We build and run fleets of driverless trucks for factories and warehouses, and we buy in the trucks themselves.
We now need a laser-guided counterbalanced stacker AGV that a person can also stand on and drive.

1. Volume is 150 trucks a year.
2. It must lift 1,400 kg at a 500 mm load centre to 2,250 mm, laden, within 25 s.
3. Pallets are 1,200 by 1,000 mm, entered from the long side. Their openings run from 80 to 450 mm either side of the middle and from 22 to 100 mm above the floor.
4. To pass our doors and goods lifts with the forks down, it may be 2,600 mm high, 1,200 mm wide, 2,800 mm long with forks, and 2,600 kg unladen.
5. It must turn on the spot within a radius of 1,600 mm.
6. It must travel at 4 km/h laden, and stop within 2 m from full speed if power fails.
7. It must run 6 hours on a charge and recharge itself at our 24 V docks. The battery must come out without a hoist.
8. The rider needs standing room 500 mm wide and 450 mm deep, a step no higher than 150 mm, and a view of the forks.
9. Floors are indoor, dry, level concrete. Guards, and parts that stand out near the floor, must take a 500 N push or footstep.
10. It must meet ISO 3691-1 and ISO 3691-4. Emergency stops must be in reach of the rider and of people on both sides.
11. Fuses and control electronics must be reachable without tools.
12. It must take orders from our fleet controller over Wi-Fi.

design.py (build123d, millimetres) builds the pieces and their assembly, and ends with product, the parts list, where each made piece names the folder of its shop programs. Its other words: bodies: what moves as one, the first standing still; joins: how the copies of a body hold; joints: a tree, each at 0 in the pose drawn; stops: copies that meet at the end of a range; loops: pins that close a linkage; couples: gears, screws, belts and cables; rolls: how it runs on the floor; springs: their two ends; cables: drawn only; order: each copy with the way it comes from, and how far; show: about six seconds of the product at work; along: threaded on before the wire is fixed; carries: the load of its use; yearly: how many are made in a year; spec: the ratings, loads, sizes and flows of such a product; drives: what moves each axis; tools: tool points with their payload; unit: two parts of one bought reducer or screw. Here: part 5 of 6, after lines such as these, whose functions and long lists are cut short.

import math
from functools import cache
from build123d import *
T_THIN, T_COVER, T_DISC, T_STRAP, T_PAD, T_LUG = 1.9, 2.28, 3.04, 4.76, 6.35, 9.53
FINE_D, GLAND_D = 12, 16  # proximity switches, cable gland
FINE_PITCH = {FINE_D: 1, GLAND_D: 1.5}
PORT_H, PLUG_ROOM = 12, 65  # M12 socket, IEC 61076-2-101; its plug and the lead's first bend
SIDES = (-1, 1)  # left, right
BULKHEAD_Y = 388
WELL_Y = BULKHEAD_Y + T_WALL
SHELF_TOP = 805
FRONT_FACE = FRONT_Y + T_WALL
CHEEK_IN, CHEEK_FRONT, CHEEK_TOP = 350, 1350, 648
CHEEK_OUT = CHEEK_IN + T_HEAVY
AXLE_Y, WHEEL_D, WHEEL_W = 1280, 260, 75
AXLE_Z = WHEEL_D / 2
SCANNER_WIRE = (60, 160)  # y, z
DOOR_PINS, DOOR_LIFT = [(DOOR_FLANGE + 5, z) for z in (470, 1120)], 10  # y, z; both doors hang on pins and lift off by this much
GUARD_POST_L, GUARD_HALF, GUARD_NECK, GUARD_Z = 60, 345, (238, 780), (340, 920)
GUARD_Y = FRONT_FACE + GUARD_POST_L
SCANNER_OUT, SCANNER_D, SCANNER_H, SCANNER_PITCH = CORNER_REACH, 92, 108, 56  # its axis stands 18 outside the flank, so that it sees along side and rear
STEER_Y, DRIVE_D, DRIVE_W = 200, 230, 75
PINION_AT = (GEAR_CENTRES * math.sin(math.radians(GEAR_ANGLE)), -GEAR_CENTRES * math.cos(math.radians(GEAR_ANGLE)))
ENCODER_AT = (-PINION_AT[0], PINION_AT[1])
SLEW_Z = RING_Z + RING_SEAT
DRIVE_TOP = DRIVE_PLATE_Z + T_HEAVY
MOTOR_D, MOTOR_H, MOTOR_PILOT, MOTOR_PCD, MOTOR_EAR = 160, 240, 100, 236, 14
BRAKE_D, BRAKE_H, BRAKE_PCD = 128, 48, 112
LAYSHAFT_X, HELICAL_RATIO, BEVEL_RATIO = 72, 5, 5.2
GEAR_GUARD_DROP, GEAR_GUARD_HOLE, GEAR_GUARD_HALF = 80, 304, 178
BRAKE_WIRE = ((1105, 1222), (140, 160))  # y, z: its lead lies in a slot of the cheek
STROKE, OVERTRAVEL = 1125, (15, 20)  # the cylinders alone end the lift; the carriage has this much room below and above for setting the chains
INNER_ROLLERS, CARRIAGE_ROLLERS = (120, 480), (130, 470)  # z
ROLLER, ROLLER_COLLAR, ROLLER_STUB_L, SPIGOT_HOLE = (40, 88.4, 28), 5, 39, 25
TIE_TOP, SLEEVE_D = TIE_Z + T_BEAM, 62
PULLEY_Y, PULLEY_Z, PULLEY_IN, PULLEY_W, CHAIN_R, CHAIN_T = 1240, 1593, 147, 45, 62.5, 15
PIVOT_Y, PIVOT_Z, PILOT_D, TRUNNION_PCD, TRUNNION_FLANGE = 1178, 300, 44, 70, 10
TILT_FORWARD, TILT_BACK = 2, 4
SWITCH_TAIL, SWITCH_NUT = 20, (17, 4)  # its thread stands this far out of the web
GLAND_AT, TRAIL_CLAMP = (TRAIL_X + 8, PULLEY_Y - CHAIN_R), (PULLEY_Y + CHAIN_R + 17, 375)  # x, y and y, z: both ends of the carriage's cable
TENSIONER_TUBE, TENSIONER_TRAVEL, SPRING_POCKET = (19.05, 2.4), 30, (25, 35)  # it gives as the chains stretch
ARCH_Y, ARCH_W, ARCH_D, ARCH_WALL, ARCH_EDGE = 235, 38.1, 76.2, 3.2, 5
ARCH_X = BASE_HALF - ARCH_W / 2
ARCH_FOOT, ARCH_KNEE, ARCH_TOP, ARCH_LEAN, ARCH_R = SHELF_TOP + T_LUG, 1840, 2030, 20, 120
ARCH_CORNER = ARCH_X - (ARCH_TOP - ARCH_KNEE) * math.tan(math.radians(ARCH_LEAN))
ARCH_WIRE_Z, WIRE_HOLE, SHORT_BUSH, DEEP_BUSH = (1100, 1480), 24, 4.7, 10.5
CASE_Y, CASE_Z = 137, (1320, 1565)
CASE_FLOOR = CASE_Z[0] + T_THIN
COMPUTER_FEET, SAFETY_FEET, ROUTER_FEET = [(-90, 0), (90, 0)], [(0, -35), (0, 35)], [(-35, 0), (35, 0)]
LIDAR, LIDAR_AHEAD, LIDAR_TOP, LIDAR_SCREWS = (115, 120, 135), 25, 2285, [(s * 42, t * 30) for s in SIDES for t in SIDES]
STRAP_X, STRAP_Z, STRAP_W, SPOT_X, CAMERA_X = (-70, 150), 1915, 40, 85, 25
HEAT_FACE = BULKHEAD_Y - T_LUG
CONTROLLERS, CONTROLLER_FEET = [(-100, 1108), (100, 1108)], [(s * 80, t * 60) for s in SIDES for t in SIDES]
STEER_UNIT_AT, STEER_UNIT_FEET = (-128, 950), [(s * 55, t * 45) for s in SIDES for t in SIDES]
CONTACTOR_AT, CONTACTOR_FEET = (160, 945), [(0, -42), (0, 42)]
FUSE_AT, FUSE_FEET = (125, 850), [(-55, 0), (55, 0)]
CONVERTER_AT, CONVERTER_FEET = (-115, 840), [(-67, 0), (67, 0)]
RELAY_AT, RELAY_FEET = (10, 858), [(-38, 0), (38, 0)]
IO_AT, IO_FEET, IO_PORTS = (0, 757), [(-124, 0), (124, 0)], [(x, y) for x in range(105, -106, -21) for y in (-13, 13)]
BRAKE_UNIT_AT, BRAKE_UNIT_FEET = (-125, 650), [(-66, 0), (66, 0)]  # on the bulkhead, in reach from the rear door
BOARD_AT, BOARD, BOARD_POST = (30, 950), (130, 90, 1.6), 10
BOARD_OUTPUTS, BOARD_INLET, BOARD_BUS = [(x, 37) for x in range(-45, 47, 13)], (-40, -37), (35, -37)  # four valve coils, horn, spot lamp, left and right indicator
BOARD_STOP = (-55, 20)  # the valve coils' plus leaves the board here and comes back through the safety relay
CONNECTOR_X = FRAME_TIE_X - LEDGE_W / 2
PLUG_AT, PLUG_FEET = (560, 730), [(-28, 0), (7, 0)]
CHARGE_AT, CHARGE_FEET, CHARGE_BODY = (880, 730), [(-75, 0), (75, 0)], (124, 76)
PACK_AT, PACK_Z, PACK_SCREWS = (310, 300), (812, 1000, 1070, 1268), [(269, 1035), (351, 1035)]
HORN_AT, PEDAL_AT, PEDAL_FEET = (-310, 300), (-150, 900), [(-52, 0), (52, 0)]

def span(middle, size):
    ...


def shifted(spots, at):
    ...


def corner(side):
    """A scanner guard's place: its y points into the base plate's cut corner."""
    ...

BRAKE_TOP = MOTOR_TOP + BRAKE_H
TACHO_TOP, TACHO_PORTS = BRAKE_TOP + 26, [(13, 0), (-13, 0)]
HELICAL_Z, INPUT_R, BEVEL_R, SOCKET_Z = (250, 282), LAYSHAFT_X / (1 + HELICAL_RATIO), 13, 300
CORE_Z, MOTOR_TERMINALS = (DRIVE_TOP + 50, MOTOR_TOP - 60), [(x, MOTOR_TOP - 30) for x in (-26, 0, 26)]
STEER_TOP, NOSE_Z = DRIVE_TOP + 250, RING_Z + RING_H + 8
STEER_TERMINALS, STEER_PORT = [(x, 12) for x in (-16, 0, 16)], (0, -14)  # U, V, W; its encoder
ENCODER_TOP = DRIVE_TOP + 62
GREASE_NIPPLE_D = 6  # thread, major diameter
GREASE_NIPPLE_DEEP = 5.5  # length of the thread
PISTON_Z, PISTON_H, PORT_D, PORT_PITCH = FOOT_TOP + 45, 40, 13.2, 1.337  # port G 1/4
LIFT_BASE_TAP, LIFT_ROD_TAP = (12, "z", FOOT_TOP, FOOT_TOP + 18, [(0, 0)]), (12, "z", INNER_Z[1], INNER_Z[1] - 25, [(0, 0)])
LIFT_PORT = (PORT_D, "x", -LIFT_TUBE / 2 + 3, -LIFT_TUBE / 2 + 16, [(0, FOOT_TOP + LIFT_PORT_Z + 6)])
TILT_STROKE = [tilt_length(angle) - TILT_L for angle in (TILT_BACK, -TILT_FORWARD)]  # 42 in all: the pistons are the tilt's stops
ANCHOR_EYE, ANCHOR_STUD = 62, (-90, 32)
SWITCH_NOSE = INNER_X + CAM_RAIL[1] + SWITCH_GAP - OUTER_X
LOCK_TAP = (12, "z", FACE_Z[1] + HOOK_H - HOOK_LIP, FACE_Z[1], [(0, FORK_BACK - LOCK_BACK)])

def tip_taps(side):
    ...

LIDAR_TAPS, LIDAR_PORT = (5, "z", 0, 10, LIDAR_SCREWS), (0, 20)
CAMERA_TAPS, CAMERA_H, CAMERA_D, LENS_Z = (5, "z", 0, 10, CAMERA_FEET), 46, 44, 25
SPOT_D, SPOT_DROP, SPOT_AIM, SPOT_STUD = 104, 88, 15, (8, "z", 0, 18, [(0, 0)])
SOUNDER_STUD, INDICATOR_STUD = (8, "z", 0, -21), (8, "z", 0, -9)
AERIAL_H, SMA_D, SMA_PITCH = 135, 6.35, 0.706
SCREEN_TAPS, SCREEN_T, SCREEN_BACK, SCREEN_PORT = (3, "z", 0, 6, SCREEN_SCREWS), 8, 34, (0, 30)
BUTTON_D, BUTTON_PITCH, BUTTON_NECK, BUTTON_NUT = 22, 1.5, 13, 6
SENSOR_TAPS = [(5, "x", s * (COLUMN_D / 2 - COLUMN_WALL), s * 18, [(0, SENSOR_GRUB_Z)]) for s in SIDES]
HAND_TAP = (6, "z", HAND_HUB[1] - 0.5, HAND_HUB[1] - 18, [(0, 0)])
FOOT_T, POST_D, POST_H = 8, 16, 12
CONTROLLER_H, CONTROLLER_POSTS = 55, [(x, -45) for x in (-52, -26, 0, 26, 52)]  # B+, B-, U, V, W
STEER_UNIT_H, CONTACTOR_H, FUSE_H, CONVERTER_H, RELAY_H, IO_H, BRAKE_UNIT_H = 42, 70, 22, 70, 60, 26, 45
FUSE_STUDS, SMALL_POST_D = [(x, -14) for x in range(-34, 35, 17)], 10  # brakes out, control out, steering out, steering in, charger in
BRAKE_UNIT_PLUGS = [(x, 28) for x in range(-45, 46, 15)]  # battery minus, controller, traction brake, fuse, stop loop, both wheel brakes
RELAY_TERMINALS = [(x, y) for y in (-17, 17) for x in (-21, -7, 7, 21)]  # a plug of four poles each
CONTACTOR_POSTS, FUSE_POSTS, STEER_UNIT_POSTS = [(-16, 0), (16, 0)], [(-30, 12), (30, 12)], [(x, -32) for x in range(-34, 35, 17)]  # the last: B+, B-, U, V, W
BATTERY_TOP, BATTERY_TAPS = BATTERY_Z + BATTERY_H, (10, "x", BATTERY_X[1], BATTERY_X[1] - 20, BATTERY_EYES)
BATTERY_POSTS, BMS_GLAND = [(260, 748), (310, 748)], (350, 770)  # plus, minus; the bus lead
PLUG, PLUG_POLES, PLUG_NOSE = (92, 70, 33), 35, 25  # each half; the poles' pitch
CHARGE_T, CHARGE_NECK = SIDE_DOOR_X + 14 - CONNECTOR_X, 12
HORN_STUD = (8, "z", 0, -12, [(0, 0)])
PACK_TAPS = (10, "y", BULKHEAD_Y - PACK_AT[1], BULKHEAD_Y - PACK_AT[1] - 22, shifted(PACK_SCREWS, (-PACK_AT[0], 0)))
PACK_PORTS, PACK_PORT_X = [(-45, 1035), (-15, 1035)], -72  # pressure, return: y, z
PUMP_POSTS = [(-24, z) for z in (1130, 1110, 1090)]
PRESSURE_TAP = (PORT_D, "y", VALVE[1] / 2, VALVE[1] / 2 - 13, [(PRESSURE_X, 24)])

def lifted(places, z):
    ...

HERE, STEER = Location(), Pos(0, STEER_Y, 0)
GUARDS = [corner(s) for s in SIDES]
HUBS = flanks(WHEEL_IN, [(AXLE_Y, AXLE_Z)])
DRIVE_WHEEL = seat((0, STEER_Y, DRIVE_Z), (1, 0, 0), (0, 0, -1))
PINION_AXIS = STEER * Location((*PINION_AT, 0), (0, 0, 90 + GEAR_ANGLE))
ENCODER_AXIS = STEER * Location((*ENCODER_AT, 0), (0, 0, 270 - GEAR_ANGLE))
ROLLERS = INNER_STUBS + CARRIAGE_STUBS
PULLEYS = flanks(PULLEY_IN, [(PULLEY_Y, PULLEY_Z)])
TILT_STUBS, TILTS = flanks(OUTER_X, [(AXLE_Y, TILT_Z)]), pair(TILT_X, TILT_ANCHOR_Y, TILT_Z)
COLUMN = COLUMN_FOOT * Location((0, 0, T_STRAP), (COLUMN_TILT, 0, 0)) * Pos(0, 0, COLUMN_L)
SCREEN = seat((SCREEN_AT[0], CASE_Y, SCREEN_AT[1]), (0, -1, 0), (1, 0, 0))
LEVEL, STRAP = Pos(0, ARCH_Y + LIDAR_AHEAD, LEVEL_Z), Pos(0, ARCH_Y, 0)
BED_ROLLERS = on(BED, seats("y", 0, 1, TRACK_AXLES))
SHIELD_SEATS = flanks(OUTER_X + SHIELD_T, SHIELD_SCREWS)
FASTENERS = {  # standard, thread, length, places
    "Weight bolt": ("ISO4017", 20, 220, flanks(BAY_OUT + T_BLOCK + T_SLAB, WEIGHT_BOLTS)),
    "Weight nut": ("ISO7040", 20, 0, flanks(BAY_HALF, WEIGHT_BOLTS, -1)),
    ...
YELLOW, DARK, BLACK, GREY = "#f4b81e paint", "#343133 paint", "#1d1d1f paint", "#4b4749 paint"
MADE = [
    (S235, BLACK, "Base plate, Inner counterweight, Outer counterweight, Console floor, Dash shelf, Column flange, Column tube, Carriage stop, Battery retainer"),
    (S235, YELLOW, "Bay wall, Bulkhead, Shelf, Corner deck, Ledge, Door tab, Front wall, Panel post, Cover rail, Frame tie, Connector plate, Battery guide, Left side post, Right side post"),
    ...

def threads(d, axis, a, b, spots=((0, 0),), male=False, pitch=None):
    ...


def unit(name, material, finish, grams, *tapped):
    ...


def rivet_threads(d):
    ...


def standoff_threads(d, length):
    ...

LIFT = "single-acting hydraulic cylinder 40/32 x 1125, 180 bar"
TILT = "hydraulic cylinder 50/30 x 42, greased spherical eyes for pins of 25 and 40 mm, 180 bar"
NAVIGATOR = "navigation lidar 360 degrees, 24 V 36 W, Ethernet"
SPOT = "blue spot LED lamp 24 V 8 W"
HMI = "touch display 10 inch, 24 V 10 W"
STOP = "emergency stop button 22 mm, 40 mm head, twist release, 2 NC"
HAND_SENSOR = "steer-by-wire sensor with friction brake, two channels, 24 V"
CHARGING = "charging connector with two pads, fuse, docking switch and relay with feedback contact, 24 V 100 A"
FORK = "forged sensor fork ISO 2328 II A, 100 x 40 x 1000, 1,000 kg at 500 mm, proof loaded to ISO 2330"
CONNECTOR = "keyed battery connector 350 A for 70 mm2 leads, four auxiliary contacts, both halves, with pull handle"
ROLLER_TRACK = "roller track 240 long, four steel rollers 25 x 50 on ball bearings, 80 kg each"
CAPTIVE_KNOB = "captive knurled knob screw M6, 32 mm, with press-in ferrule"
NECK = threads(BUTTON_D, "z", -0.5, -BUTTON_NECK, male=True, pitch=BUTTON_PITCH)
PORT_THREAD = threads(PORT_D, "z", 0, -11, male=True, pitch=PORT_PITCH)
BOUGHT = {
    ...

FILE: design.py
    "Guard standoff": unit("male-female hexagon standoff M6 x 60 + 10", "steel", "zinc steel", 39, standoff_threads(6, GUARD_POST_L)),
    "Gear guard standoff": unit("male-female hexagon standoff M6 x 80 + 10", "steel", "zinc steel", 53, standoff_threads(6, GEAR_GUARD_DROP)),
    "Horn": unit("disc horn 24 V 1.5 A", "steel", "zinc steel", 240, threads(*HORN_STUD, male=True)),
    "Power unit": unit("hydraulic power unit: motor 24 V 3 kW, gear pump 9 l/min at 180 bar, relief valve, filter, 5 l tank with oil", "steel, copper and aluminium", BLACK, 21900, threads(*PACK_TAPS)),
    "Valve block": unit("valve block 180 bar: proportional lowering, load holding and two tilt coils 24 V 0.8 A with 2 m leads moulded on, manual lowering screw in its back, counterbalance valves, lift relief valve sealed at 168 bar", "aluminium and steel", "aluminium", 3900,
                        threads(*PRESSURE_TAP, pitch=PORT_PITCH)),
    "Pressure sensor": unit("safety pressure transmitter 250 bar, G 1/4, two channels, 24 V", "stainless steel", "stainless steel", 90, PORT_THREAD),
    "Battery": unit("LiFePO4 traction battery 24 V 400 Ah in a weighted steel case, with protection circuit, thermistors, current shunt, 350 A fuse and BMS on CAN", "steel case", GREY, 170000, threads(*BATTERY_TAPS)),
    "Battery track": unit(ROLLER_TRACK, "steel", "zinc steel", 640),
    "Battery roller": unit(ROLLER_TRACK, "steel", "zinc steel", 170),
    "Battery socket": unit(CONNECTOR, "PC", "#b3261e plastic", 310),
    "Battery plug": unit(CONNECTOR, "PC", "#b3261e plastic", 380),
    "Foot switch": unit("presence foot switch, two channels, 24 V", "steel", BLACK, 480),
    "Tilt cylinder barrel": unit(TILT, "steel", BLACK, 2100),
    "Tilt cylinder rod": unit(TILT, "steel, hard chromed", "chrome", 2000),
    "Lift cylinder barrel": unit(LIFT, "steel", DARK, 9100, threads(*LIFT_BASE_TAP), threads(*LIFT_PORT, pitch=PORT_PITCH)),
    "Lift cylinder rod": unit(LIFT, "steel, hard chromed", "chrome", 9800, threads(*LIFT_ROD_TAP)),
    "Cylinder sleeve": unit("slit rubber bush with collar 49 x 62 x 30", "rubber", "black rubber", 45),
    "Burst valve": unit("hose burst valve fitting G 1/4", "steel", "zinc steel", 70, PORT_THREAD),
    "Height encoder": unit("draw-wire encoder 1.5 m, CAN, 24 V", "aluminium", "black plastic", 420),
    "Cable bush": unit("push-in cable grommet for a 24 mm hole", "rubber", "black rubber", 1.2),
    "Deep cable bush": unit("push-in cable grommet for a 24 mm hole, 10 deep", "rubber", "black rubber", 2),
    "Duct grommet": unit("push-in grommet for a 50 x 80 mm opening", "rubber", "black rubber", 10),
    "Cable gland": {"bought": "GLAND M16"},
    "Cable clamp": unit("clamp block for an 8 mm cable, one M6 screw", "PP", "black plastic", 28),
    "Hose clamp": unit("twin clamp block for 10 mm hoses, one M6 screw", "PP", "black plastic", 16),
    "Tilt sensor": unit("inclinometer, two channels, CAN, 24 V", "aluminium", "aluminium", 90),
    "Grease nipple": unit("grease nipple M6, DIN 71412 A, straight", "zinc steel", "zinc steel", 3.1, threads(GREASE_NIPPLE_D, "z", -GREASE_NIPPLE_DEEP, 0, male=True)),
    "Lid rivet nut": unit("blind rivet nut M5, flat head, sheet 3-5.5, steel", "steel", "zinc steel", 2.2, rivet_threads(5)),
    "Sounder rivet nut": unit("blind rivet nut M8, flat head, sheet 3-5.5, steel", "steel", "zinc steel", 7.3, rivet_threads(8)),
    "Door buffer": unit("self-adhesive rubber buffer, 10 across", "rubber", "black rubber", 0.7),
    "Dash washer": unit("wide washer ISO 7093 5.3 x 15 x 1", "steel", "zinc steel", 1.2),
    **dict.fromkeys(("Hood washer", "Shield washer"), unit("wide washer ISO 7093 6.4 x 18 x 1.6", "steel", "zinc steel", 2.8)),
    "Wire clip": unit("draw-wire end fitting M6", "stainless steel", "stainless steel", 18, threads(6, "z", 0, -12, male=True)),
    "Height switch": unit("inductive safety switch M12 x 1, threaded all along, 4 mm range, 24 V", "brass", "nickel", 25, threads(FINE_D, "z", SWITCH_TAIL, SWITCH_NOSE, male=True, pitch=FINE_PITCH[FINE_D])),
    "Switch nut": unit("sensor lock nut M12 x 1", "brass", "nickel", 4.5, threads(FINE_D, "z", 0, SWITCH_NUT[1], pitch=FINE_PITCH[FINE_D])),
    "Chain anchor": unit("leaf chain anchor M16 for LH1034, with pin", "alloy steel", "zinc steel", 250, threads(16, "z", ANCHOR_STUD[1], ANCHOR_STUD[0], male=True)),
    "Anchor pin": unit("slotted spring pin ISO 8752 4 x 24, heavy duty, 11.24 kN", "spring steel", "oiled spring steel", 1.411),
    "Left fork": unit(f"left {FORK}", "boron steel, hardened and tempered", GREY, 44000, threads(*LOCK_TAP), threads(*tip_taps(1))),
    "Right fork": unit(f"right {FORK}", "boron steel, hardened and tempered", GREY, 44000, threads(*LOCK_TAP), threads(*tip_taps(-1))),
    "Camera": unit("3D camera 0.3 to 5 m, Ethernet, 24 V 6 W", "aluminium", "#2b2b2d plastic", 160, threads(*CAMERA_TAPS)),
    "Load sensor": unit("photoelectric load sensor with four-port hub, 24 V", "plastic", "#1f5fa8 plastic", 90, threads(*CAMERA_TAPS)),
    "Fork lock": unit("index plunger M12, 8 mm pin", "steel", "zinc steel", 55, threads(12, "z", 0, -20, male=True)),
    "Fork tip sensor": unit("flat photoelectric sensor 24 V", "stainless steel", "stainless steel", 25),
    "Levelling buffer": unit("elastomer spring 16 x 6.4 x 10", "rubber", "black rubber", 2),
    "Lidar body": unit(NAVIGATOR, "aluminium", "#2fb0b0 paint", 1800, threads(*LIDAR_TAPS)),
    "Lidar head": unit(NAVIGATOR, "PC", "#37323a plastic", 600),
    "Spot lamp": unit(SPOT, "aluminium", BLACK, 480, threads(*SPOT_STUD, male=True)),
    "Spot lens": unit(SPOT, "PC", "#eef2f8 plastic", 50),
    "Sounder": unit("voice warning sounder 24 V 5 W, hollow M8 stud", "ABS", "#4a3a3a plastic", 220, threads(*SOUNDER_STUD, male=True)),
    "Indicator": unit("LED side indicator 24 V 1 W, hollow M8 stud", "PC", "#6b4d12 plastic", 30, threads(*INDICATOR_STUD, male=True)),
    "Aerial": unit("Wi-Fi rod aerial on an SMA bulkhead", "plastic", "black plastic", 20, threads(SMA_D, "z", 0, -12, male=True, pitch=SMA_PITCH)),
    "Aerial nut": unit("SMA bulkhead nut 1/4-36", "brass", "brass", 1, threads(SMA_D, "z", 0, 3, pitch=SMA_PITCH)),
    "Touchscreen": unit(HMI, "aluminium", GREY, 1100, threads(*SCREEN_TAPS)),
    "Screen glass": unit(HMI, "glass", "#cbbfbb plastic", 100),
    "Navigation computer": unit("navigation computer 24 V 35 W, cooled by its ribs, CAN and Ethernet", "aluminium", "aluminium", 1700, threads(4, "z", 0, 10, COMPUTER_FEET)),
    "Safety controller": unit("safety PLC, two channels, 24 V 6 W", "PC", "#f2d21b plastic", 420, threads(4, "z", 0, 10, SAFETY_FEET)),
    "Router": unit("Wi-Fi client with PoE Ethernet switch, 24 V 6 W", "aluminium", "#1f5fa8 paint", 330, threads(4, "z", 0, 10, ROUTER_FEET)),
    "Stop button body": unit(STOP, "PA6", "black plastic", 14, NECK),
    "Stop button head": unit(STOP, "PA6", "#a5201c plastic", 14),
    "Stop button contacts": unit(STOP, "PA6", "grey plastic", 28),
    "Button nut": unit("fixing ring M22 x 1.5", "PA6", "grey plastic", 4, threads(BUTTON_D, "z", 0, BUTTON_NUT, pitch=BUTTON_PITCH)),
    "Joystick": unit("Hall joystick, two axes, 22 mm panel hole, 24 V", "PA6", "black plastic", 70, NECK),
    "Key switch": unit("panel key switch 22 mm, off, manual and automatic", "PA6", "#3a3a3c plastic", 55, NECK),
    "Charge gauge": unit("battery charge display 24 V, CAN, 22 mm panel hole", "PC", "black plastic", 45, NECK),
    "Horn button": unit("flush push button 22 mm, black, 1 NO, 24 V", "PA6", "black plastic", 20, NECK),
    "Reset button": unit("flush push button 22 mm, blue, lit, 1 NO, 24 V", "PA6", "#1f4f96 plastic", 20, NECK),
    "Steering sensor": unit(HAND_SENSOR, "aluminium", BLACK, 520, *[threads(*tap) for tap in SENSOR_TAPS]),
    "Steering sensor shaft": unit(HAND_SENSOR, "steel", "steel", 100, threads(*HAND_TAP)),
    "Steering wheel": unit("steering wheel 150 mm with spinner knob, 13 mm square bore", "polyurethane on steel", "black plastic", 450),
    "Door knob": unit(CAPTIVE_KNOB, "PA6 and steel", "black plastic", 14, threads(6, "z", 0, -14, male=True)),
    "Door knob ferrule": unit(CAPTIVE_KNOB, "steel", "zinc steel", 3.5),
    "Lid knob": unit("knurled knob screw M5 x 20, 25 mm", "PA6 and steel", "black plastic", 10, threads(5, "z", 0, -20, male=True)),
    "Door stud": unit("shoulder screw DIN 923 M6 x 4", "steel", "zinc steel", 6.5, threads(6, "z", 0, -9, male=True)),
    "Charging block": unit(CHARGING, "PA6", "black plastic", 620),
    "Charging pad": unit(CHARGING, "copper", "copper", 65),
}
PIECES = {name: {"folder": name.lower().replace(" ", "_"), "material": material, "finish": finish} for material, finish, names in MADE for name in names.split(", ")}
PIECES |= BOUGHT | {name: {"bought": f"{standard} M{d}" + (f"x{length}" if length else "")} for name, (standard, d, length, _) in FASTENERS.items()}


def copies(name, *numbers):
    """Those copies; without numbers, all of a fastener."""
    return [f"{name}-{n}" for n in numbers or range(1, len(FASTENERS[name][3]) + 1)]


def first(names):
    return [f"{name}-1" for name in names.split(", ")]


def twins(names):
    return [copy for name in names.split(", ") for copy in copies(name, 1, 2)]


def nth(n, names):
    return [f"{name}-{n}" for name in names.split(", ")]


HANDS = {1: "left", 2: "right"}
HANDED = {1: "Left", 2: "Right"}
INNER_SET, CARRIAGE_SET = (1, 2, 3, 4), (5, 6, 7, 8)
STUB_OF = {n: f"Blind stub-{n}" for n in INNER_SET} | {n: f"Roller stub-{n - 4}" for n in CARRIAGE_SET}
SETTING_OF = {n: copies("Thrust shim", 2 * n - 1, 2 * n) for n in INNER_SET} | {n: copies("Thrust set screw", n - 4) for n in CARRIAGE_SET}
ROLLER_FIXED = {n: [stub, *SETTING_OF[n], *nth(n, "Mast roller inner ring, Roller circlip, Thrust disc, Thrust pad")] for n, stub in STUB_OF.items()}
ANCHOR_SETS = {n: nth(n, "Chain anchor, Anchor nut, Anchor lock nut, Anchor pin") + [f"Anchor nut-{n + 4}"] for n in (1, 2, 3, 4)}
BED_SET, SHIELD_SET = range(1, len(BED_ROLLERS) + 1), range(1, len(SHIELD_SEATS) + 1)
SHIELD_SIDES = {1: SHIELD_SET[:4], 2: SHIELD_SET[4:]}
BODIES = {
    "chassis": first("Base plate"),
    "steering head": first("Slewing bearing outer ring, Ring gear, Gearbox case") + copies("Ring screw") + copies("Outer race screw"),
    "drive wheel": first("Gearbox output, Drive wheel, Drive tyre") + copies("Wheel bolt"),
    "layshaft": first("Gearbox layshaft"),
    "traction rotor": first("Traction rotor, Gearbox input, Brake disc, Brake key"),
    "pinion": first("Steering motor shaft, Steering pinion, Pinion key, End washer, End screw"),
    "encoder gear": first("Steering encoder shaft, Encoder gear, Gear set screw"),
    "steering wheel": first("Steering sensor shaft, Steering wheel") + nth(2, "End washer, End screw"),
    **{f"{hand} wheel": nth(n, "Wheel hub, Load tyre, Wheel bearing outer ring, Hub cap") + copies("Wheel brake disc", 2 * n - 1, 2 * n) + copies("Hub screw")[4 * n - 4:4 * n] + copies("Wheel brake pin", 3 * n - 2, 3 * n - 1, 3 * n) for n, hand in HANDS.items()},
    "outer mast": first("Mast foot, Mast tie, Height encoder, Tilt sensor, Tensioner spring, Lower shield, Upper shield") + copies("Mast sensor screw") + ANCHOR_SETS[1] + ANCHOR_SETS[2]
    + [copy for n in SHIELD_SET for copy in nth(n, "Shield lug, Shield washer, Shield screw")]
    + twins("Outer channel, Pivot lug, Tilt stub, Tilt circlip, Pivot bearing outer ring, Lift cylinder barrel, Cylinder sleeve, Cylinder foot bolt, Burst valve, Height switch, Switch nut"),
    "tensioner": first("Tensioner tube") + twins("Tensioner washer, Cable gland"),
    "inner mast": first("Lower tie, Head plate, Wire clip") + copies("Stop screw") + copies("Pulley cheek", 1, 2, 3, 4) + copies("Pulley spacer", 1, 2, 3, 4)
    + twins("Inner channel, Cam rail, Carriage stop, Lift cylinder rod, Rod bolt, Clevis pin, Pin circlip, Pulley bearing inner ring") + [copy for n in INNER_SET for copy in ROLLER_FIXED[n]],
    "carriage": first("Fork plate, Anchor shelf, Carriage rib, Camera, Load sensor, Cable clamp, Cable clamp screw, Left fork, Right fork, Backrest hoop, Backrest bar") + copies("Backrest slat", 1, 2, 3, 4)
    + twins("Carriage side, Fork lock, Fork tip sensor, Backrest foot") + copies("Carriage sensor screw") + copies("Tip sensor screw") + copies("Backrest bolt")
    + ANCHOR_SETS[3] + ANCHOR_SETS[4] + [copy for n in CARRIAGE_SET for copy in ROLLER_FIXED[n]],
    **{f"{hand} pulley": nth(n, "Chain pulley, Pulley bearing outer ring, Pulley circlip") for n, hand in HANDS.items()},
    **{f"{hand} tilt barrel": nth(n, "Tilt cylinder barrel") for n, hand in HANDS.items()},
    **{f"{hand} tilt rod": nth(n, "Tilt cylinder rod") for n, hand in HANDS.items()},
    **{f"roller {n}": nth(n, "Mast roller outer ring") for n in INNER_SET + CARRIAGE_SET},
    **{f"battery roller {n}": nth(n, "Battery roller") for n in BED_SET},
}


def welds(one, *others):
    """MAG fillet welds."""
    return [[one, other, "weld"] for other in others]


JOINS = [
    *welds("Base plate-1", *first("Bulkhead, Front wall"), *twins("Bay wall, Cheek, Battery guide"), "Cover rail-3"),
    *welds("Frame tie-1", "Connector plate-1"),  # stitched, above and below
    *welds("Bulkhead-1", *twins("Bay wall, Shelf"), *first("Left liner, Right liner, Panel post, Cover rail, Frame tie")),
    *welds("Front wall-1", *twins("Cheek, Tilt lug"), *first("Console floor, Dash shelf, Frame tie"), *nth(2, "Panel post, Cover rail")),  # the post's outer seam is dressed flush
    *welds("Mast foot-1", *twins("Outer channel")),
    *welds("Mast tie-1", *twins("Outer channel")),
    *welds("Lower tie-1", *twins("Inner channel")),
    *welds("Head plate-1", *twins("Inner channel"), *copies("Pulley cheek", 1, 2, 3, 4)),
    *welds("Fork plate-1", *twins("Carriage side"), *first("Anchor shelf, Carriage rib")),
    *welds("Backrest hoop-1", "Backrest bar-1", *twins("Backrest foot"), *copies("Backrest slat", 1, 2, 3, 4)),
    *welds("Backrest bar-1", *copies("Backrest slat", 1, 2, 3, 4)),
    *welds("Arch-1", *twins("Arch side plate, Arch foot, Arch lug"), *first("Lidar pad, Lamp strap")),
    *welds("Equipment box-1", *twins("Arch side plate")),
    *welds("Column flange-1", "Column tube-1"),
    *[[f"Cable bush-{n}", wall, "press"] for n, wall in enumerate(first("Arch, Arch, Battery cover"), 7)],
    *[[f"Duct grommet-{n}", wall, "press"] for n, wall in enumerate(first("Bulkhead, Front wall, Front guard, Battery cover, Bulkhead"), 1)],
    *[[nut, "Arch-1", "crimp"] for nut in copies("Lid rivet nut", 1, 2, 3, 4) + first("Sounder rivet nut")],  # their necks fold behind the wall
    *[[buffer, "Door-1", "glue"] for buffer in copies("Door buffer", 1, 2, 3, 4)],
    *[[*nth(n, "Anchor pin, Chain anchor"), "press"] for n in ANCHOR_SETS],
    *[[f"Door knob ferrule-{n}", door, "press"] for n, door in enumerate(first("Door, Door, Battery door, Battery door"), 1)],
    ["Deep cable bush-1", "Dash shelf-1", "press"],
    ["Floor mat-1", "Base plate-1", "glue"],
    ["Back pad-1", "Bulkhead-1", "glue"],
]
for n in HANDS:
    JOINS += [
        *welds(f"Bay wall-{n}", *nth(n, "Shelf, Ledge, Door tab")),
        *welds(f"{HANDED[n]} liner-1", *nth(n, "Shelf, Corner deck")),
        *welds(f"Cheek-{n}", f"Wheel stub-{n}"),
        *welds(f"Guard web-{n}", *copies("Guard plate", 2 * n - 1, 2 * n)),
        *welds(f"Outer channel-{n}", *nth(n, "Pivot lug, Tilt stub"), *copies("Shield lug", *SHIELD_SIDES[n])),
        *welds(f"Inner channel-{n}", f"Cam rail-{n}", *copies("Blind stub", 2 * n - 1, 2 * n)),
        *welds(f"Carriage side-{n}", *copies("Roller stub", 2 * n - 1, 2 * n), *first("Anchor shelf, Carriage rib")),
        *[[*nth(n, names), "press"] for names in ("Load tyre, Wheel hub", "Wheel bearing outer ring, Wheel hub", "Pivot bearing outer ring, Pivot lug", "Pulley bearing outer ring, Chain pulley")],
        *[[pin, f"Wheel hub-{n}", "press"] for pin in copies("Wheel brake pin", 3 * n - 2, 3 * n - 1, 3 * n)],
        *[[pin, f"Bay wall-{n}", "press"] for pin in copies("Door pin", 2 * n - 1, 2 * n)],
        [f"Cylinder sleeve-{n}", "Mast tie-1", "press"],
        [f"Tilt circlip-{n}", f"Tilt stub-{n}", "snap"],
        [f"Deep cable bush-{n + 1}", f"Bay wall-{n}", "press"],
        *[[f"Cable bush-{n + 2 * k}", wall, "press"] for k, wall in enumerate((f"Guard web-{n}", f"{HANDED[n]} liner-1", "Arch-1"))],
    ]
JOINS += [[copy, stub, "press"] for n, stub in STUB_OF.items() for copy in nth(n, "Mast roller inner ring, Thrust pad")]

X, Y, Z = [1, 0, 0], [0, 1, 0], [0, 0, 1]


def joint(name, kind, carrier, moves, at, axis, **more):
    return {"name": name, "type": kind, "on": carrier, "moves": moves, "at": list(at.position if isinstance(at, Location) else at), "axis": axis, **more}


COLUMN_WAY, CARRIAGE_TRAVEL = list(Plane(COLUMN).z_dir), [-OVERTRAVEL[0], STROKE + OVERTRAVEL[1]]
JOINTS = [
    joint("steer", "hinge", "chassis", "steering head", STEER * Pos(0, 0, SLEW_Z), Z, range=[-90, 90]),
    joint("drive", "hinge", "steering head", "drive wheel", DRIVE_WHEEL, X),
    joint("layshaft", "hinge", "steering head", "layshaft", (LAYSHAFT_X, STEER_Y, HELICAL_Z[0]), Z),
    joint("traction rotor", "hinge", "chassis", "traction rotor", (0, STEER_Y, DRIVE_TOP), Z),
    joint("pinion", "hinge", "chassis", "pinion", PINION_AXIS * Pos(0, 0, NOSE_Z), Z),
    joint("encoder gear", "hinge", "chassis", "encoder gear", ENCODER_AXIS * Pos(0, 0, DRIVE_TOP), Z),
    joint("steering wheel", "hinge", "chassis", "steering wheel", COLUMN, COLUMN_WAY, holds_by=first("Steering sensor, Steering sensor shaft")),
    joint("tilt", "hinge", "chassis", "outer mast", (0, PIVOT_Y, PIVOT_Z), X, range=[-TILT_FORWARD, TILT_BACK], after={"lift": 60}),  # tilted forward, the tips would touch the floor
    joint("lift", "slide", "outer mast", "inner mast", (0, AXLE_Y, INNER_ROLLERS[0]), Z, range=[0, STROKE]),
    joint("carriage", "slide", "inner mast", "carriage", (0, AXLE_Y, CARRIAGE_ROLLERS[0]), Z, range=CARRIAGE_TRAVEL),
    joint("tensioner", "slide", "outer mast", "tensioner", (*GLAND_AT, TIE_TOP), Z, range=[0, TENSIONER_TRAVEL]),
    *[joint(f"roller {n}", "hinge", "inner mast" if n in INNER_SET else "carriage", f"roller {n}", place, X) for n, place in enumerate(lifted(ROLLERS, ROLLER_COLLAR), 1)],
    *[joint(f"battery roller {n}", "hinge", "chassis", f"battery roller {n}", place, Y) for n, place in zip(BED_SET, BED_ROLLERS)],
]
for n, hand in HANDS.items():
    JOINTS += [
        joint(f"{hand} wheel", "hinge", "chassis", f"{hand} wheel", HUBS[n - 1] * Pos(0, 0, WHEEL_W / 2), X),
        joint(f"{hand} pulley", "hinge", "inner mast", f"{hand} pulley", PULLEYS[n - 1] * Pos(0, 0, PULLEY_W / 2), X),
        joint(f"{hand} tilt barrel", "hinge", "chassis", f"{hand} tilt barrel", TILTS[n - 1], X),
        joint(f"{hand} tilt rod", "slide", f"{hand} tilt barrel", f"{hand} tilt rod", TILTS[n - 1], Y, range=TILT_STROKE),
    ]

# ---------------------------------------------------------------- order of assembly
UP, DOWN, FRONT, REAR, LEFT, RIGHT = Z, [0, 0, -1], Y, [0, -1, 0], [-1, 0, 0], X
OUT, IN = {1: LEFT, 2: RIGHT}, {1: RIGHT, 2: LEFT}


def step(names, way=None, travel=60):
    names = [names] if isinstance(names, str) else names
    return {"put": names, **({"from": list(way), "travel": travel} if way else {})}


def route(name, *moves):
    return {"put": [name], "path": [[size * v for v in way] for way, size in moves]}


def group(name, steps, way, travel):
    return [{"group": name, "steps": steps}, step(f"@{name}", way, travel)]


def driven(name, *numbers):
    """Screws and nuts, each along its own axis; those that come from one side go in one step."""
    _, d, length, places = FASTENERS[name]
    ways = {}
    for n in numbers or range(1, len(places) + 1):
        ways.setdefault(tuple(round(v, 6) + 0.0 for v in Plane(places[n - 1]).z_dir), []).append(f"{name}-{n}")
    return [step(names, way, length + 5 if length else 3 * d) for way, names in ways.items()]


def sideways(name, travel, ways=OUT):
    return [step(f"{name}-{n}", ways[n], travel) for n in HANDS]


def roller_steps(numbers):
    steps = []
    for n in numbers:
        hand = 1 + (n - 1) // 2 % 2
        steps += [step(nth(n, names), OUT[hand], 90) for names in ("Mast roller inner ring, Mast roller outer ring", "Roller circlip")]
        steps += [step(copy, OUT[hand] if n in INNER_SET else IN[hand], 90) for copy in SETTING_OF[n]]
        steps += [step(copy, OUT[hand], 90) for copy in nth(n, "Thrust disc, Thrust pad")]
    return steps


def anchor_steps(numbers):
    anchors = [s for n in numbers for s in group(f"anchor {n}", [step(f"Chain anchor-{n}"), step(f"Anchor nut-{n + 4}", DOWN, 100)], UP, 100)]
    return [*anchors, *driven("Anchor nut", *numbers), *driven("Anchor lock nut", *numbers), step(copies("Anchor pin", *numbers), REAR, 70)]


def knob_steps(numbers, way):
    return [step(nth(n, "Door knob, Door knob ferrule"), way, 25) for n in numbers]


def stub_steps(numbers):
    return [step(STUB_OF[n], OUT[1 + (n - 1) // 2 % 2], 30) for n in numbers]


def button_steps(n, way):
    back = [-v for v in way]
    return [step(nth(n, "Stop button body, Stop button head"), way, 30), *[route(name, (back, 70), (FRONT, 200)) for name in nth(n, "Button nut, Stop button contacts")]]


CHASSIS_STEPS = [
    step("Base plate-1"), step(twins("Bay wall"), UP, 200), step("Bulkhead-1", FRONT, 100), step(twins("Ledge"), REAR, 420), step(twins("Door tab"), REAR, 80), *sideways("Shelf", 260),
    step(first("Left liner, Right liner"), UP, 420), step(twins("Corner deck"), UP, 120), step("Front wall-1", UP, 100), step(twins("Cheek"), FRONT, 120), step(twins("Tilt lug"), FRONT, 80),
    *sideways("Wheel stub", 40), step("Console floor-1", REAR, 60), step("Dash shelf-1", UP, 40), step("Frame tie-1", RIGHT, 80), step(twins("Panel post"), RIGHT, 40), step(copies("Cover rail", 1, 2, 3), UP, 30),
    step("Connector plate-1", LEFT), step(twins("Battery guide"), UP),
]
DRIVE_STEPS = [
    step(first("Gearbox case, Gearbox input, Gearbox layshaft, Gearbox output")), step("Ring gear-1", UP), *driven("Ring screw"),
    step(first("Slewing bearing inner ring, Slewing bearing outer ring"), UP), *driven("Outer race screw"), step("Seat ring-1", UP), step("Drive plate-1", UP), *driven("Inner race screw"),
    *group("traction motor", [step(first("Traction stator, Traction rotor")), step("Brake key-1", RIGHT, 30), step(first("Brake body, Brake disc"), UP, 90), *driven("Brake screw"), step("Motor encoder-1", UP, 30), *driven("Motor encoder screw")], UP, 130),
    *driven("Motor screw"), step(first("Steering motor, Steering motor shaft"), UP, 110), step(first("Steering encoder, Steering encoder shaft"), UP, 100), *driven("Steering screw"),
    step("Pinion key-1", Plane(PINION_AXIS).x_dir, 5), step("Steering pinion-1", DOWN, 50), step("End washer-1", DOWN, 20), *driven("End screw", 1), step("Encoder gear-1", DOWN, 50), *driven("Gear set screw"),
    step(first("Drive wheel, Drive tyre"), LEFT, 140), *driven("Wheel bolt"),
    step(copies("Gear guard standoff", 1, 2, 3, 4), DOWN, 20),
]
PANEL_STEPS = [
    step("Heat plate-1"), step(twins("Motor controller") + first("Steering controller, Main contactor, Main fuse, Converter, Safety input module, Safety relay"), REAR), *driven("Unit screw"),
    step(copies("Board standoff", 1, 2, 3, 4), REAR, 20), step("Output board-1", REAR, 90), *driven("Board screw"),
]
CARRIAGE_STEPS = [
    *group("carriage frame", [step("Fork plate-1"), step(first("Anchor shelf, Carriage rib"), REAR), *sideways("Carriage side", 60), *stub_steps(CARRIAGE_SET)], None, 0), *roller_steps(CARRIAGE_SET),
    step(first("Camera, Load sensor"), UP, 60), *driven("Carriage sensor screw"), step("Cable clamp-1", LEFT, 40), *driven("Cable clamp screw"),
    *anchor_steps((3, 4)),
]
INNER_STEPS = [
    *group("inner frame", [step("Head plate-1"), step(copies("Pulley cheek", 1, 2, 3, 4), DOWN), step(twins("Inner channel"), DOWN), step("Lower tie-1", REAR), *stub_steps(INNER_SET), *sideways("Cam rail", 40)], None, 0), *roller_steps(INNER_SET),
    *[s for n in HANDS for s in [*group(f"pulley {n}", [step(f"Chain pulley-{n}"), step(nth(n, "Pulley bearing inner ring, Pulley bearing outer ring"), OUT[n]), step(f"Pulley circlip-{n}", OUT[n], 20),
                                                        step(f"Pulley spacer-{2 * n - 1}", IN[n], 20), step(f"Pulley spacer-{2 * n}", OUT[n], 20)], DOWN, 130),
                                 step(f"Clevis pin-{n}", IN[n], 80), step(f"Pin circlip-{n}", OUT[n], 12)]],
    *group("carriage", CARRIAGE_STEPS, DOWN, 560), step(twins("Carriage stop"), DOWN, 40), *driven("Stop screw"), step("Wire clip-1", REAR, 20),
]
MAST_STEPS = [
    *group("outer frame", [step("Mast foot-1"), step(twins("Outer channel"), FRONT), step(twins("Pivot lug") + copies("Shield lug", *SHIELD_SET), REAR), step("Mast tie-1", REAR), *sideways("Tilt stub", 30)], None, 0),
    *[step(nth(n, "Pivot bearing inner ring, Pivot bearing outer ring"), OUT[n], 30) for n in HANDS],
    *[step(nth(n, "Lift cylinder barrel, Lift cylinder rod"), UP, 1400) for n in HANDS], step(twins("Cylinder sleeve"), UP, 250), *driven("Cylinder foot bolt"), *sideways("Burst valve", 20, IN),
    step(first("Height encoder, Tilt sensor"), UP), *driven("Mast sensor screw"), *anchor_steps((1, 2)),
    *group("tensioner", [step("Tensioner tube-1"), step("Tensioner washer-2", DOWN, 10), step("Cable gland-2", DOWN, 20), step("Tensioner spring-1", UP, 90)], DOWN, 90), step("Tensioner washer-1", UP, 10), step("Cable gland-1", UP, 20),
    *group("inner mast", INNER_STEPS, UP, 1650), *driven("Rod bolt"), *sideways("Height switch", 20), *sideways("Switch nut", 40),
    step(first("Lower shield, Upper shield"), REAR, 120), *[step(copies("Shield washer", *SHIELD_SIDES[n]), OUT[n], 10) for n in HANDS], *driven("Shield screw"),
    *[s for n in HANDS for s in group(f"fork {n}", [step(f"{HANDED[n]} fork-1"), step(f"Fork tip sensor-{n}", IN[n], 20), *driven("Tip sensor screw", 2 * n - 1, 2 * n)], OUT[n], 260)],
    step(twins("Fork lock"), UP, 50),
    *[s for n in HANDS for s in (step(nth(n, "Tilt cylinder barrel, Tilt cylinder rod"), OUT[n], 70), step(f"Tilt circlip-{n}", OUT[n], 12))],
]
GANTRY_STEPS = [
    *group("gantry frame", [step("Arch-1"), step(twins("Arch foot"), DOWN), step(twins("Arch lug"), FRONT), *sideways("Arch side plate", 40), step("Equipment box-1", REAR, 160), step("Lidar pad-1", UP), step("Lamp strap-1", DOWN)], None, 0),
    *[route(f"Cable bush-{n + 4}", (IN[n], 20), (FRONT, 100)) for n in HANDS], route("Cable bush-7", (DOWN, 20), (FRONT, 100)), step("Cable bush-8", FRONT, 70),
    step(first("Touchscreen, Screen glass"), REAR, 50), *driven("Screen screw"), *button_steps(1, LEFT), *button_steps(2, RIGHT), step(twins("Aerial"), UP, 20), step(twins("Aerial nut"), DOWN, 20),
    step(first("Navigation computer, Safety controller, Router"), FRONT, 140), *driven("Module screw"), step(copies("Lid rivet nut", 1, 2, 3, 4), FRONT, 20), step("Box lid-1", FRONT), step(copies("Lid knob", 1, 2, 3, 4), FRONT, 25),
    step("Camera-2", REAR, 80), *driven("Camera screw"), step(first("Spot lamp, Spot lens"), DOWN, 30), *driven("Lamp nut"), step("Sounder rivet nut-1", REAR, 25), step("Sounder-1", REAR, 25), *sideways("Indicator", 20),
    step(copies("Levelling buffer", 1, 2, 3), UP, 20), *group("lidar", [step(first("Lidar body, Lidar head")), step("Levelling plate-1", DOWN), *driven("Lidar screw")], UP, 40), *driven("Levelling screw"),
]
DASH_STEPS = [step("Dash-1"), *button_steps(3, UP), step(twins("Joystick") + first("Key switch, Charge gauge, Horn button, Reset button"), UP, 20), step(copies("Button nut", *range(4, 10)), DOWN, 40)]
ORDER = [
    *group("chassis", CHASSIS_STEPS, None, 0), *sideways("Inner counterweight", 260), *sideways("Outer counterweight", 160), *driven("Weight bolt"), *driven("Weight nut"),
    *[step([f"Wheel brake body-{n}", *copies("Wheel brake disc", 2 * n - 1, 2 * n)], OUT[n], 90) for n in HANDS], *driven("Wheel brake screw"),
    *[s for n in HANDS for s in [*group(f"load wheel {n}", [step(f"Wheel hub-{n}"), step(f"Load tyre-{n}", OUT[n], 90), step(nth(n, "Wheel bearing inner ring, Wheel bearing outer ring"), OUT[n], 80),
                                                            step(copies("Wheel brake pin", 3 * n - 2, 3 * n - 1, 3 * n), IN[n], 40)], OUT[n], 90),
                                 step(f"Wheel circlip-{n}", OUT[n], 30), step(f"Hub cap-{n}", OUT[n], 30)]], *driven("Hub screw"),
    *group("drive unit", DRIVE_STEPS, REAR, 420), *driven("Ledge bolt"), route("Brake supply-1", (REAR, 10), (UP, 160), (REAR, 400)), *driven("Brake supply screw"),
    route("Gear guard-1", (DOWN, 12), (REAR, 420)), *driven("Gear guard screw"),
    step("Deep cable bush-2", RIGHT, 20), step("Deep cable bush-3", LEFT, 20), step(copies("Duct grommet", 1, 5), REAR, 20),
    *group("electrical panel", PANEL_STEPS, REAR, 420), *driven("Heat plate screw"), *[step(copies("Door pin", 2 * n - 1, 2 * n), IN[n], 30) for n in HANDS],
    *[route(f"Cable bush-{n + 2}", (IN[n], 80), (UP, 220)) for n in HANDS], step("Horn-1", UP, 420), step("Valve block-1", FRONT, 80), *driven("Valve screw"), step("Pressure sensor-1", DOWN, 20), step("Duct grommet-2", FRONT, 20), step(twins("Hose clamp"), FRONT, 20), *driven("Hose clamp screw"),
    *[step([f"Battery track-{n}", *copies("Battery roller", *BED_SET[4 * n - 4:4 * n])], UP) for n in (1, 2)], *driven("Track screw"),
    step(["Charging block-1", *twins("Charging pad")], RIGHT, 80), *driven("Charging block screw"), step(first("Battery socket, Battery plug"), RIGHT, 80), *driven("Plug screw"),
    *group("battery cover", [step("Battery cover-1"), step("Cable bush-9", LEFT, 10), step("Duct grommet-4", RIGHT, 20)], LEFT, 920), *driven("Battery cover screw"),
    step("Battery-1", RIGHT, 300), step("Battery retainer-1", RIGHT), *driven("Battery screw"), step("Foot switch-1", UP), *driven("Pedal screw"),
    step(copies("Guard standoff", 1, 2, 3, 4), FRONT, 20), *group("front guard", [step("Front guard-1"), step("Duct grommet-3", REAR, 20)], FRONT, 300), *driven("Front guard screw"),
    *group("mast", MAST_STEPS, FRONT, 420), *[s for n in HANDS for s in group(f"trunnion {n}", [step(f"Trunnion-{n}"), step(f"Pivot shim-{n}", IN[n], 30)], OUT[n], 100)], *driven("Trunnion screw"), *sideways("Grease nipple", 10),
    *[s for n in HANDS for s in (route(f"Clevis pin-{n + 2}", (IN[n], 76), (UP, 62), (OUT[n], 260)), step(f"Pin circlip-{n + 2}", OUT[n], 40))],
    *group("backrest", [step("Backrest hoop-1"), step("Backrest bar-1", FRONT), step(copies("Backrest slat", 1, 2, 3, 4), FRONT), step(twins("Backrest foot"), FRONT)], FRONT, 100), *driven("Backrest bolt"),
    *[s for n in HANDS for s in group(f"guard {n}", [step(f"Guard web-{n}"), step(copies("Guard plate", 2 * n - 1, 2 * n), -Plane(GUARDS[n - 1]).y_dir), step(f"Cable bush-{n}", -Plane(GUARDS[n - 1]).y_dir, 220), step(f"Safety scanner-{n}", -Plane(GUARDS[n - 1]).y_dir, 220),
                                                     *driven("Scanner screw", 2 * n - 1, 2 * n)], -Plane(GUARDS[n - 1]).y_dir, 150)], *driven("Guard screw"),
    *group("gantry", GANTRY_STEPS, UP, 520), *[route(name, (UP, 20), (FRONT, 160)) for name in copies("Arch foot washer", 1, 2, 3, 4)], *driven("Arch foot screw"),
    step(copies("Arch lug shim", 1, 3), UP), step(copies("Arch lug shim", 2, 4), UP), *driven("Arch lug screw"), *driven("Arch lug nut"),
    step("Power unit-1", REAR, 420), *driven("Pack screw"), step("Hood-1", REAR, 420), step(copies("Hood washer", 1, 2, 3, 4), UP, 10), *driven("Hood screw"),
    step("Floor mat-1", UP, 60), step("Back pad-1", FRONT),
    route("Deep cable bush-1", (DOWN, 30), (REAR, 120)), step("Console-1", REAR, 200), *driven("Console screw"), *group("dash", DASH_STEPS, UP, 80), step(copies("Dash washer", 1, 2, 3, 4), UP, 10), *driven("Dash screw"),
    *group("column", [step("Column flange-1"), step("Column tube-1", UP), step(first("Steering sensor, Steering sensor shaft"), COLUMN_WAY, 70), *driven("Sensor screw")], UP, 40), *driven("Column screw"),
    step("Steering wheel-1", COLUMN_WAY, 50), step("End washer-2", COLUMN_WAY, 20), *driven("End screw", 2),
    *[step(f"{HANDED[n]} side post-1", OUT[n], 100) for n in HANDS], *driven("Side post screw"),
    *[step(f"{HANDED[n]} cover-1", [0.7 * OUT[n][0], -0.7, 0], 200) for n in HANDS], *driven("Rear cover screw"), *driven("Side cover screw"),
    step(copies("Door stud", 1, 2, 3, 4), RIGHT, 20), route("Battery door-1", (UP, DOOR_LIFT), (RIGHT, 60)), *knob_steps((3, 4), RIGHT),
    {"group": "door", "steps": [step("Door-1"), step(copies("Door buffer", 1, 2, 3, 4), FRONT, 10)]}, route("@door", (UP, DOOR_LIFT), (REAR, 60)), *knob_steps((1, 2), REAR),
]

# ---------------------------------------------------------------- cables, hoses and chains
# Battery rail, 24 V, 291 A rated, 460 A peak: battery, 350 A plug, 325 A fuse, 500 A contactor and motor controller 2 (70 mm2), on to controller 1 (50 mm2) and, through the 50 A fuse, to the steering controller (6 mm2).
# The charging block joins it on the truck's side of the plug, through the 125 A fuse (25 mm2): with the plug pulled, all is dead. 320 usable Ah last 6.7 h at a mean 48 A.
# The pack's BMS reports charge, current, temperature and a coming cut-out on the CAN bus, through the plug's auxiliary contacts and controller 2; the dash gauge shows its figure.
# The charging block's docking switch, relay coil and feedback contact go to the safety input module, which closes the relay only while the truck stands docked and the BMS asks for charge.
# Control rail, 24 V, 20 A: 30 A fuse (6 mm2), 500 W converter, and from its four fused outputs the output board (7.5 A), the safety input module (7.5 A), the safety relay (3 A) and the gantry (7.5 A).
# It carries 200 W while driving, and 290 W with three valve coils and the horn (15 A from a low battery). Its 0 V is bonded to battery minus at controller 1 (6 mm2), so the bus grounds carry no load.
# Brake rail, 24 V, 5.4 A to release and half that to hold: 10 A fuse on the battery's side of the contactor, brake supply, a loop through the safety relay, the traction brake (30 W) and both wheel brakes (50 W each),
# and back through the brake supply to battery minus (2.5 mm2). Controller 1's brake output commands it.
# Towing: with the key off, the brake supply's button frees all three brakes for a minute, with no need of converter, bus or relay; if battery or fuse are dead, from an outside battery at its socket.
# Traction motor (110 A, 250 A peak) and one output of its encoder: motor controller 1. Pump motor (150 A): motor controller 2. Three 25 mm2 phases each.
# Steering motor (21 A, 50 A peak; three 6 mm2 phases), its encoder and the absolute encoder: steering controller.
# Four valve coils (0.8 A each), horn (1.5 A), spot lamp, left and right indicator: output board, one low-side switch and one two-core cable each.
# Plugs at that board, one kind for each pin-out: valve coils RAST 5, 2 ways, each coded to fit only its own socket; horn and lamps XH, 2 ways; bus XH, 3 ways; supply VH, 2 ways; stop loop VH, 3 ways with the middle one empty.
# Scanners, foot switch, height switches, pressure sensor, the traction encoder's second output, dash stop, reset and horn buttons, joysticks, steering sensor, key and gauge: safety input module, a socket each.
# The key's first contact is looped on from there to the converter's remote input. The bus cables carry the controllers' key line. Gantry stop buttons: safety controller.
# Stop circuit: two outputs of the module hold the safety relay. Any stop button, a scanner field or a lost bus drops it, and its four paths cut the contactor's coil (1 A), the plus of all four valve coils,
# the plus of all three brakes, and the controllers' torque enable. It won't close again until its own and the contactor's mirror contacts report open.
# After a stop button, a lost bus or switching on, it also waits for the reset button to be pressed and let go (ISO 13850). That starts nothing: a rider needs the foot switch and joysticks at rest,
# and driverless travel a start from the touchscreen, clear scanner fields and two seconds of the sounder (ISO 3691-4).
# The rated load stands at 126 bar, and lifts at 146 with friction and hose losses. The safety controller stops lifting at 159 bar held for half a second (110%, taught with a test weight on each truck);
# the relief valve opens at 168 bar (123%), and the truck tips at 138%. It stops lowering when the pressure shows slack chains.
# It holds the truck to 0.3 m/s with the forks above 500 mm, and when it runs forks first by itself, where only the camera and the fork tip sensors look ahead.
# Lidar, screen, sounder and router: navigation computer. Rear camera, and the carriage's hub with camera, load and fork tip sensors: router, with power over Ethernet. Height encoder and inclinometer: CAN, at the input module.
RED, BLUE, SHEATH, HOSE = "red PVC", "blue PVC", "black PVC", "black rubber"


def cable(d, finish, *route):
    """Straight runs from corner to corner. A fourth number is a bend's radius; a body's name holds for the points after it."""
    body, corners = "chassis", []
    for item in route:
        if isinstance(item, str):
            body = item
        else:
            corners.append((body, Vector(*list(item)[:3]), [*item, 3.2 * d][3]))
    ways = [(b[1] - a[1]).normalized() for a, b in zip(corners, corners[1:])]
    through = [(*corners[0][:2], ways[0])]
    for (body, at, radius), a, b in zip(corners[1:], ways, ways[1:]):
        reach = radius * math.tan(math.radians(a.get_angle(b)) / 2)
        through += [(body, at - a * reach, a), (body, at + b * reach, b)]
    through.append((*corners[-1][:2], ways[-1]))
    through = [p for p, before in zip(through, [None, *through]) if not before or (p[1] - before[1]).length > 0.1]
    return {"d": d, "finish": finish, "through": [[body, list(at), list(way)] for body, at, way in through]}


def terminal(at, spot, high, face=HEAT_FACE):
    """A post or pin of a unit on the heat plate or the bulkhead."""
    return (at[0] + spot[0], face - high - POST_H, at[1] + spot[1])


def pins(at, v, high):
    return [terminal(at, (u, v + dv), high) for dv in (-7, 0, 7) for u in range(-21, 22, 6)]


def out(p, y):
    """The corner in front of a terminal."""
    return (p[0], y, p[2])


def link(d, finish, a, b, y):
    return cable(d, finish, a, out(a, y), out(b, y), b)


def board_pad(spot):
    return terminal(BOARD_AT, spot, BOARD_POST + BOARD[2] - POST_H)

def through_duct(p, lane, y):
    """From a terminal to the front through the bulkhead's window."""
    return [p, out(p, y), (lane[0], y, lane[1])]


def up_the_arch(s, dy, dz, dx=0):
    """From the bay through a wall's window, the liner and the arch's leg into the equipment box."""
    y, (low, high) = ARCH_Y + dy, ARCH_WIRE_Z
    return [(s * 175, 205 + dy, low + dz), (s * 335, 205 + dy, low + dz), (s * 378, y, low + dz), (s * (ARCH_X + dx), y, low + dz), (s * (ARCH_X + dx), y, high + dz)]


def down_the_arch(s, dy, dz):
    y = ARCH_Y + dy
    return [(s * ARCH_CORNER, y, ARCH_TOP, ARCH_R), (s * ARCH_X, y, ARCH_KNEE, ARCH_R), (s * ARCH_X, y, ARCH_WIRE_Z[1] + dz)]


def onto(at, size, port, z):
    """Down into a socket of a module in the equipment box."""
    return [(at[0] + port[0], at[1] + port[1], height) for height in (z, CASE_FLOOR + size[2] + PORT_H)]


DRIVE_POSTS, PUMP_DRIVE_POSTS = [[terminal(at, post, CONTROLLER_H) for post in CONTROLLER_POSTS] for at in CONTROLLERS]
DRIVE_PINS, PUMP_PINS = [pins(at, 40, CONTROLLER_H) for at in CONTROLLERS]
STEER_POSTS, STEER_PINS = [terminal(STEER_UNIT_AT, post, STEER_UNIT_H) for post in STEER_UNIT_POSTS], pins(STEER_UNIT_AT, 30, STEER_UNIT_H)
CONVERTER_PINS, INPUTS = pins(CONVERTER_AT, 15, CONVERTER_H), [terminal(IO_AT, port, IO_H) for port in IO_PORTS]
RELAY = [terminal(RELAY_AT, plug, RELAY_H) for plug in RELAY_TERMINALS]
FUSED, UNFUSED = [terminal(FUSE_AT, post, FUSE_H) for post in FUSE_POSTS]
BRAKES_OUT, CONTROL_OUT, STEERING_OUT, STEERING_IN, CHARGER_IN = [terminal(FUSE_AT, stud, FUSE_H) for stud in FUSE_STUDS]
BRAKE_MINUS, BRAKE_COMMAND, TRACTION_BRAKE, BRAKE_PLUS, BRAKE_LOOP, *WHEEL_BRAKES = [terminal(BRAKE_UNIT_AT, plug, BRAKE_UNIT_H, BULKHEAD_Y) for plug in BRAKE_UNIT_PLUGS]
*STEER_PHASES, STEER_ENCODER = shifted(STEER_TERMINALS + [STEER_PORT], (PINION_AT[0], STEER_Y + PINION_AT[1]))
LINE, LOAD = [terminal(CONTACTOR_AT, post, CONTACTOR_H) for post in CONTACTOR_POSTS]
OUTPUTS = [board_pad(spot) for spot in BOARD_OUTPUTS]
POLE_X, POLE_Z, PLUG_ENDS = CONNECTOR_X + PLUG[2] / 2, span(PLUG_AT[1], PLUG_POLES)[::-1], (PLUG_AT[0] - PLUG[0] / 2, PLUG_AT[0] + 1.5 * PLUG[0])
LANES = [(x, z) for z in (707, 735, 762, 769) for x in range(163, 186, 5)]  # side by side in the duct
MAIN_LANES, CHARGE_LANES = [(170, 672), (194, 654)], [(166, 638), (178, 638)]  # plus, minus
BMS_LANE, DOCK_LANE = (192, 675), (190, 636)
HOSE_LANES, DASH_LANE_Y, GAP_Y = [(194, 735), (194, 767)], 975, FRONT_FACE + 24
BOX_Z, LEG_Z, BEHIND_DRIVE = CASE_Z[1] - 25, ARCH_WIRE_Z[1], (145, BULKHEAD_Y - 4)

POWER = [
    *[cable(15, finish, (*post, BATTERY_TOP + POST_H), (*post, z), (POLE_X, post[1], z), (POLE_X, PLUG_ENDS[1], z)) for finish, post, z in zip((RED, SHEATH), BATTERY_POSTS, POLE_Z)],
    *[cable(15, finish, (POLE_X, PLUG_ENDS[0], z), (POLE_X, PLUG_ENDS[0] - 55, z), (lane[0], PLUG_ENDS[0] - 55, lane[1]), *through_duct(post, lane, y)[::-1])
      for finish, z, lane, post, y in zip((RED, SHEATH), POLE_Z, MAIN_LANES, (UNFUSED, PUMP_DRIVE_POSTS[1]), (215, 165))],
    *[cable(10, finish, (CONNECTOR_X - CHARGE_NECK, y, CHARGE_AT[1]), (290, y, CHARGE_AT[1]), (lane[0], y, lane[1]), *through_duct(post, lane, out_y)[::-1])
      for finish, y, lane, post, out_y in zip((RED, SHEATH), span(CHARGE_AT[0], 14)[::-1], CHARGE_LANES, (CHARGER_IN, PUMP_DRIVE_POSTS[1]), (240, 190))],
    link(15, RED, FUSED, LINE, 245), link(15, RED, LOAD, PUMP_DRIVE_POSTS[0], 222),
    *[cable(13, finish, a, (a[0] - 30, 265, a[2] + dz), (b[0] + 30, 265, b[2] + dz), b) for finish, a, b, dz in zip((RED, SHEATH), PUMP_DRIVE_POSTS, DRIVE_POSTS, (-30, 30))],
    link(5, RED, LOAD, STEERING_IN, 272), link(5, RED, STEERING_OUT, STEER_POSTS[0], 268), link(6, SHEATH, DRIVE_POSTS[1], STEER_POSTS[1], 262),
    *[cable(10, BLUE, post, out(post, 60), (x, 60, z), (x, STEER_Y - MOTOR_D / 2 - 20, z)) for post, (x, z) in zip(DRIVE_POSTS[2:], MOTOR_TERMINALS)],
    *[cable(10, BLUE, post, out(post, PACK_AT[1] + y), (205, PACK_AT[1] + y, z), (PACK_AT[0] + PACK_PORT_X, PACK_AT[1] + y, z)) for post, (y, z) in zip(PUMP_DRIVE_POSTS[2:], PUMP_POSTS)],
    *[cable(5, BLUE, post, out(post, 130), (*spot, STEER_TOP + 90), (*spot, STEER_TOP + PORT_H)) for post, spot in zip(STEER_POSTS[2:], STEER_PHASES)],
    link(5, RED, CONTROL_OUT, CONVERTER_PINS[7], 274), link(5, SHEATH, STEER_POSTS[1], CONVERTER_PINS[0], 278), link(5, SHEATH, CONVERTER_PINS[16], DRIVE_POSTS[1], 246),  # the last bonds 0 V
    link(4, RED, BRAKES_OUT, BRAKE_PLUS, 296), link(4, SHEATH, DRIVE_POSTS[1], BRAKE_MINUS, 226),
]
BATTERY_SIGNALS = [
    cable(5, SHEATH, (*BMS_GLAND, BATTERY_TOP + POST_H), (*BMS_GLAND, PLUG_AT[1]), (POLE_X, BMS_GLAND[1], PLUG_AT[1]), (POLE_X, PLUG_ENDS[1], PLUG_AT[1])),
    cable(5, SHEATH, *[(POLE_X, y, PLUG_AT[1]) for y in (PLUG_ENDS[0], WELL_Y + 30)], (BMS_LANE[0], WELL_Y + 30, BMS_LANE[1]), *through_duct(PUMP_PINS[7], BMS_LANE, 255)[::-1]),
    cable(5, SHEATH, *[(x, CHARGE_AT[0], CHARGE_AT[1] - 11) for x in (CONNECTOR_X - CHARGE_NECK, 300)], (DOCK_LANE[0], CHARGE_AT[0], DOCK_LANE[1]), *through_duct(INPUTS[20], DOCK_LANE, 282)[::-1]),
]
BAY = [
    cable(5, SHEATH, STEER_PINS[5], out(STEER_PINS[5], 110), (*STEER_ENCODER, STEER_TOP + PORT_H + PLUG_ROOM + 20), (*STEER_ENCODER, STEER_TOP + PORT_H)),
    cable(6, SHEATH, STEER_PINS[0], out(STEER_PINS[0], 235), (ENCODER_AT[0], STEER_Y + ENCODER_AT[1], 760), (ENCODER_AT[0], STEER_Y + ENCODER_AT[1], ENCODER_TOP + PORT_H)),
    *[cable(5, SHEATH, pin, out(pin, y), (x, STEER_Y, TACHO_TOP + PORT_H + PLUG_ROOM), (x, STEER_Y, TACHO_TOP + PORT_H)) for pin, y, (x, _) in zip((DRIVE_PINS[1], INPUTS[17]), (150, 250), TACHO_PORTS)],
    link(5, SHEATH, DRIVE_PINS[23], PUMP_PINS[16], 285), link(5, SHEATH, DRIVE_PINS[8], STEER_PINS[16], 250), link(5, SHEATH, STEER_PINS[23], board_pad(BOARD_BUS), 290),
    link(5, SHEATH, CONVERTER_PINS[23], board_pad(BOARD_INLET), 276), link(5, SHEATH, CONVERTER_PINS[15], INPUTS[13], 262), link(5, SHEATH, STEER_PINS[7], INPUTS[15], 264),
    cable(4, SHEATH, OUTPUTS[4], out(OUTPUTS[4], 215), (HORN_AT[0], 215, 920), (*HORN_AT, 900), (*HORN_AT, SHELF_TOP + 48)),
    *[cable(5, SHEATH, INPUTS[n], out(INPUTS[n], y), (s * 145, y, 690), (s * 145, y, 590), *[(s * BEHIND_DRIVE[0], BEHIND_DRIVE[1], z) for z in (500, 230)], (s * 192, 330, SCANNER_WIRE[1]), (s * 192, *SCANNER_WIRE), (s * 260, *SCANNER_WIRE),
            *[(corner(s) * Pos(u, v, SCANNER_WIRE[1])).position for u, v in ((-60 * s, 10), (0, 10), (0, SCANNER_D / 2 + PORT_H - SCANNER_OUT))]) for s, n, y in zip(SIDES, (16, 14), (270, 272))],
]
STOP_CIRCUIT = [
    link(6, SHEATH, INPUTS[11], RELAY[1], 256), link(5, SHEATH, CONVERTER_PINS[14], RELAY[4], 270), link(5, SHEATH, RELAY[5], board_pad(BOARD_STOP), 284), link(5, SHEATH, RELAY[6], DRIVE_PINS[3], 240),
    cable(5, SHEATH, RELAY[7], out(RELAY[7], 278), (100, 330, CONTACTOR_AT[1]), (CONTACTOR_AT[0] - 29, 330, CONTACTOR_AT[1])),
    link(5, SHEATH, RELAY[0], BRAKE_LOOP, 284), link(4, SHEATH, DRIVE_PINS[0], BRAKE_COMMAND, 216),
    cable(5, SHEATH, TRACTION_BRAKE, out(TRACTION_BRAKE, STEER_Y), (-110, STEER_Y, BRAKE_TOP - 15), (-BRAKE_D / 2, STEER_Y, BRAKE_TOP - 15)),
    *[cable(4, SHEATH, *through_duct(plug, lane, 300 + 3 * s), (lane[0], GUARD_Y - 6, lane[1]), (lane[0], GUARD_Y - 6, AXLE_Z + 20),
            *[(s * x, y, AXLE_Z + 20) for x, y in ((320, GUARD_Y - 6), (CHEEK_IN + 5, BRAKE_WIRE[0][0] + 20), (CHEEK_IN + 5, BRAKE_WIRE[0][1] - 10), (CHEEK_OUT, BRAKE_WIRE[0][1] - 10))]) for s, plug, lane in zip(SIDES, WHEEL_BRAKES, LANES[3:])],
]
LIDAR_PLUG = (LEVEL * Pos(LIDAR_PORT[0], LIDAR[1] / 2 + PORT_H, T_PAD + LIDAR_PORT[1])).position
CAMERA_PLUG, SCREEN_PLUG = Vector(CAMERA_X, ARCH_Y + CAMERA_D / 2 + PORT_H, STRAP_Z + T_STRAP + LENS_Z), (SCREEN * Pos(*SCREEN_PORT, -SCREEN_BACK - PORT_H)).position
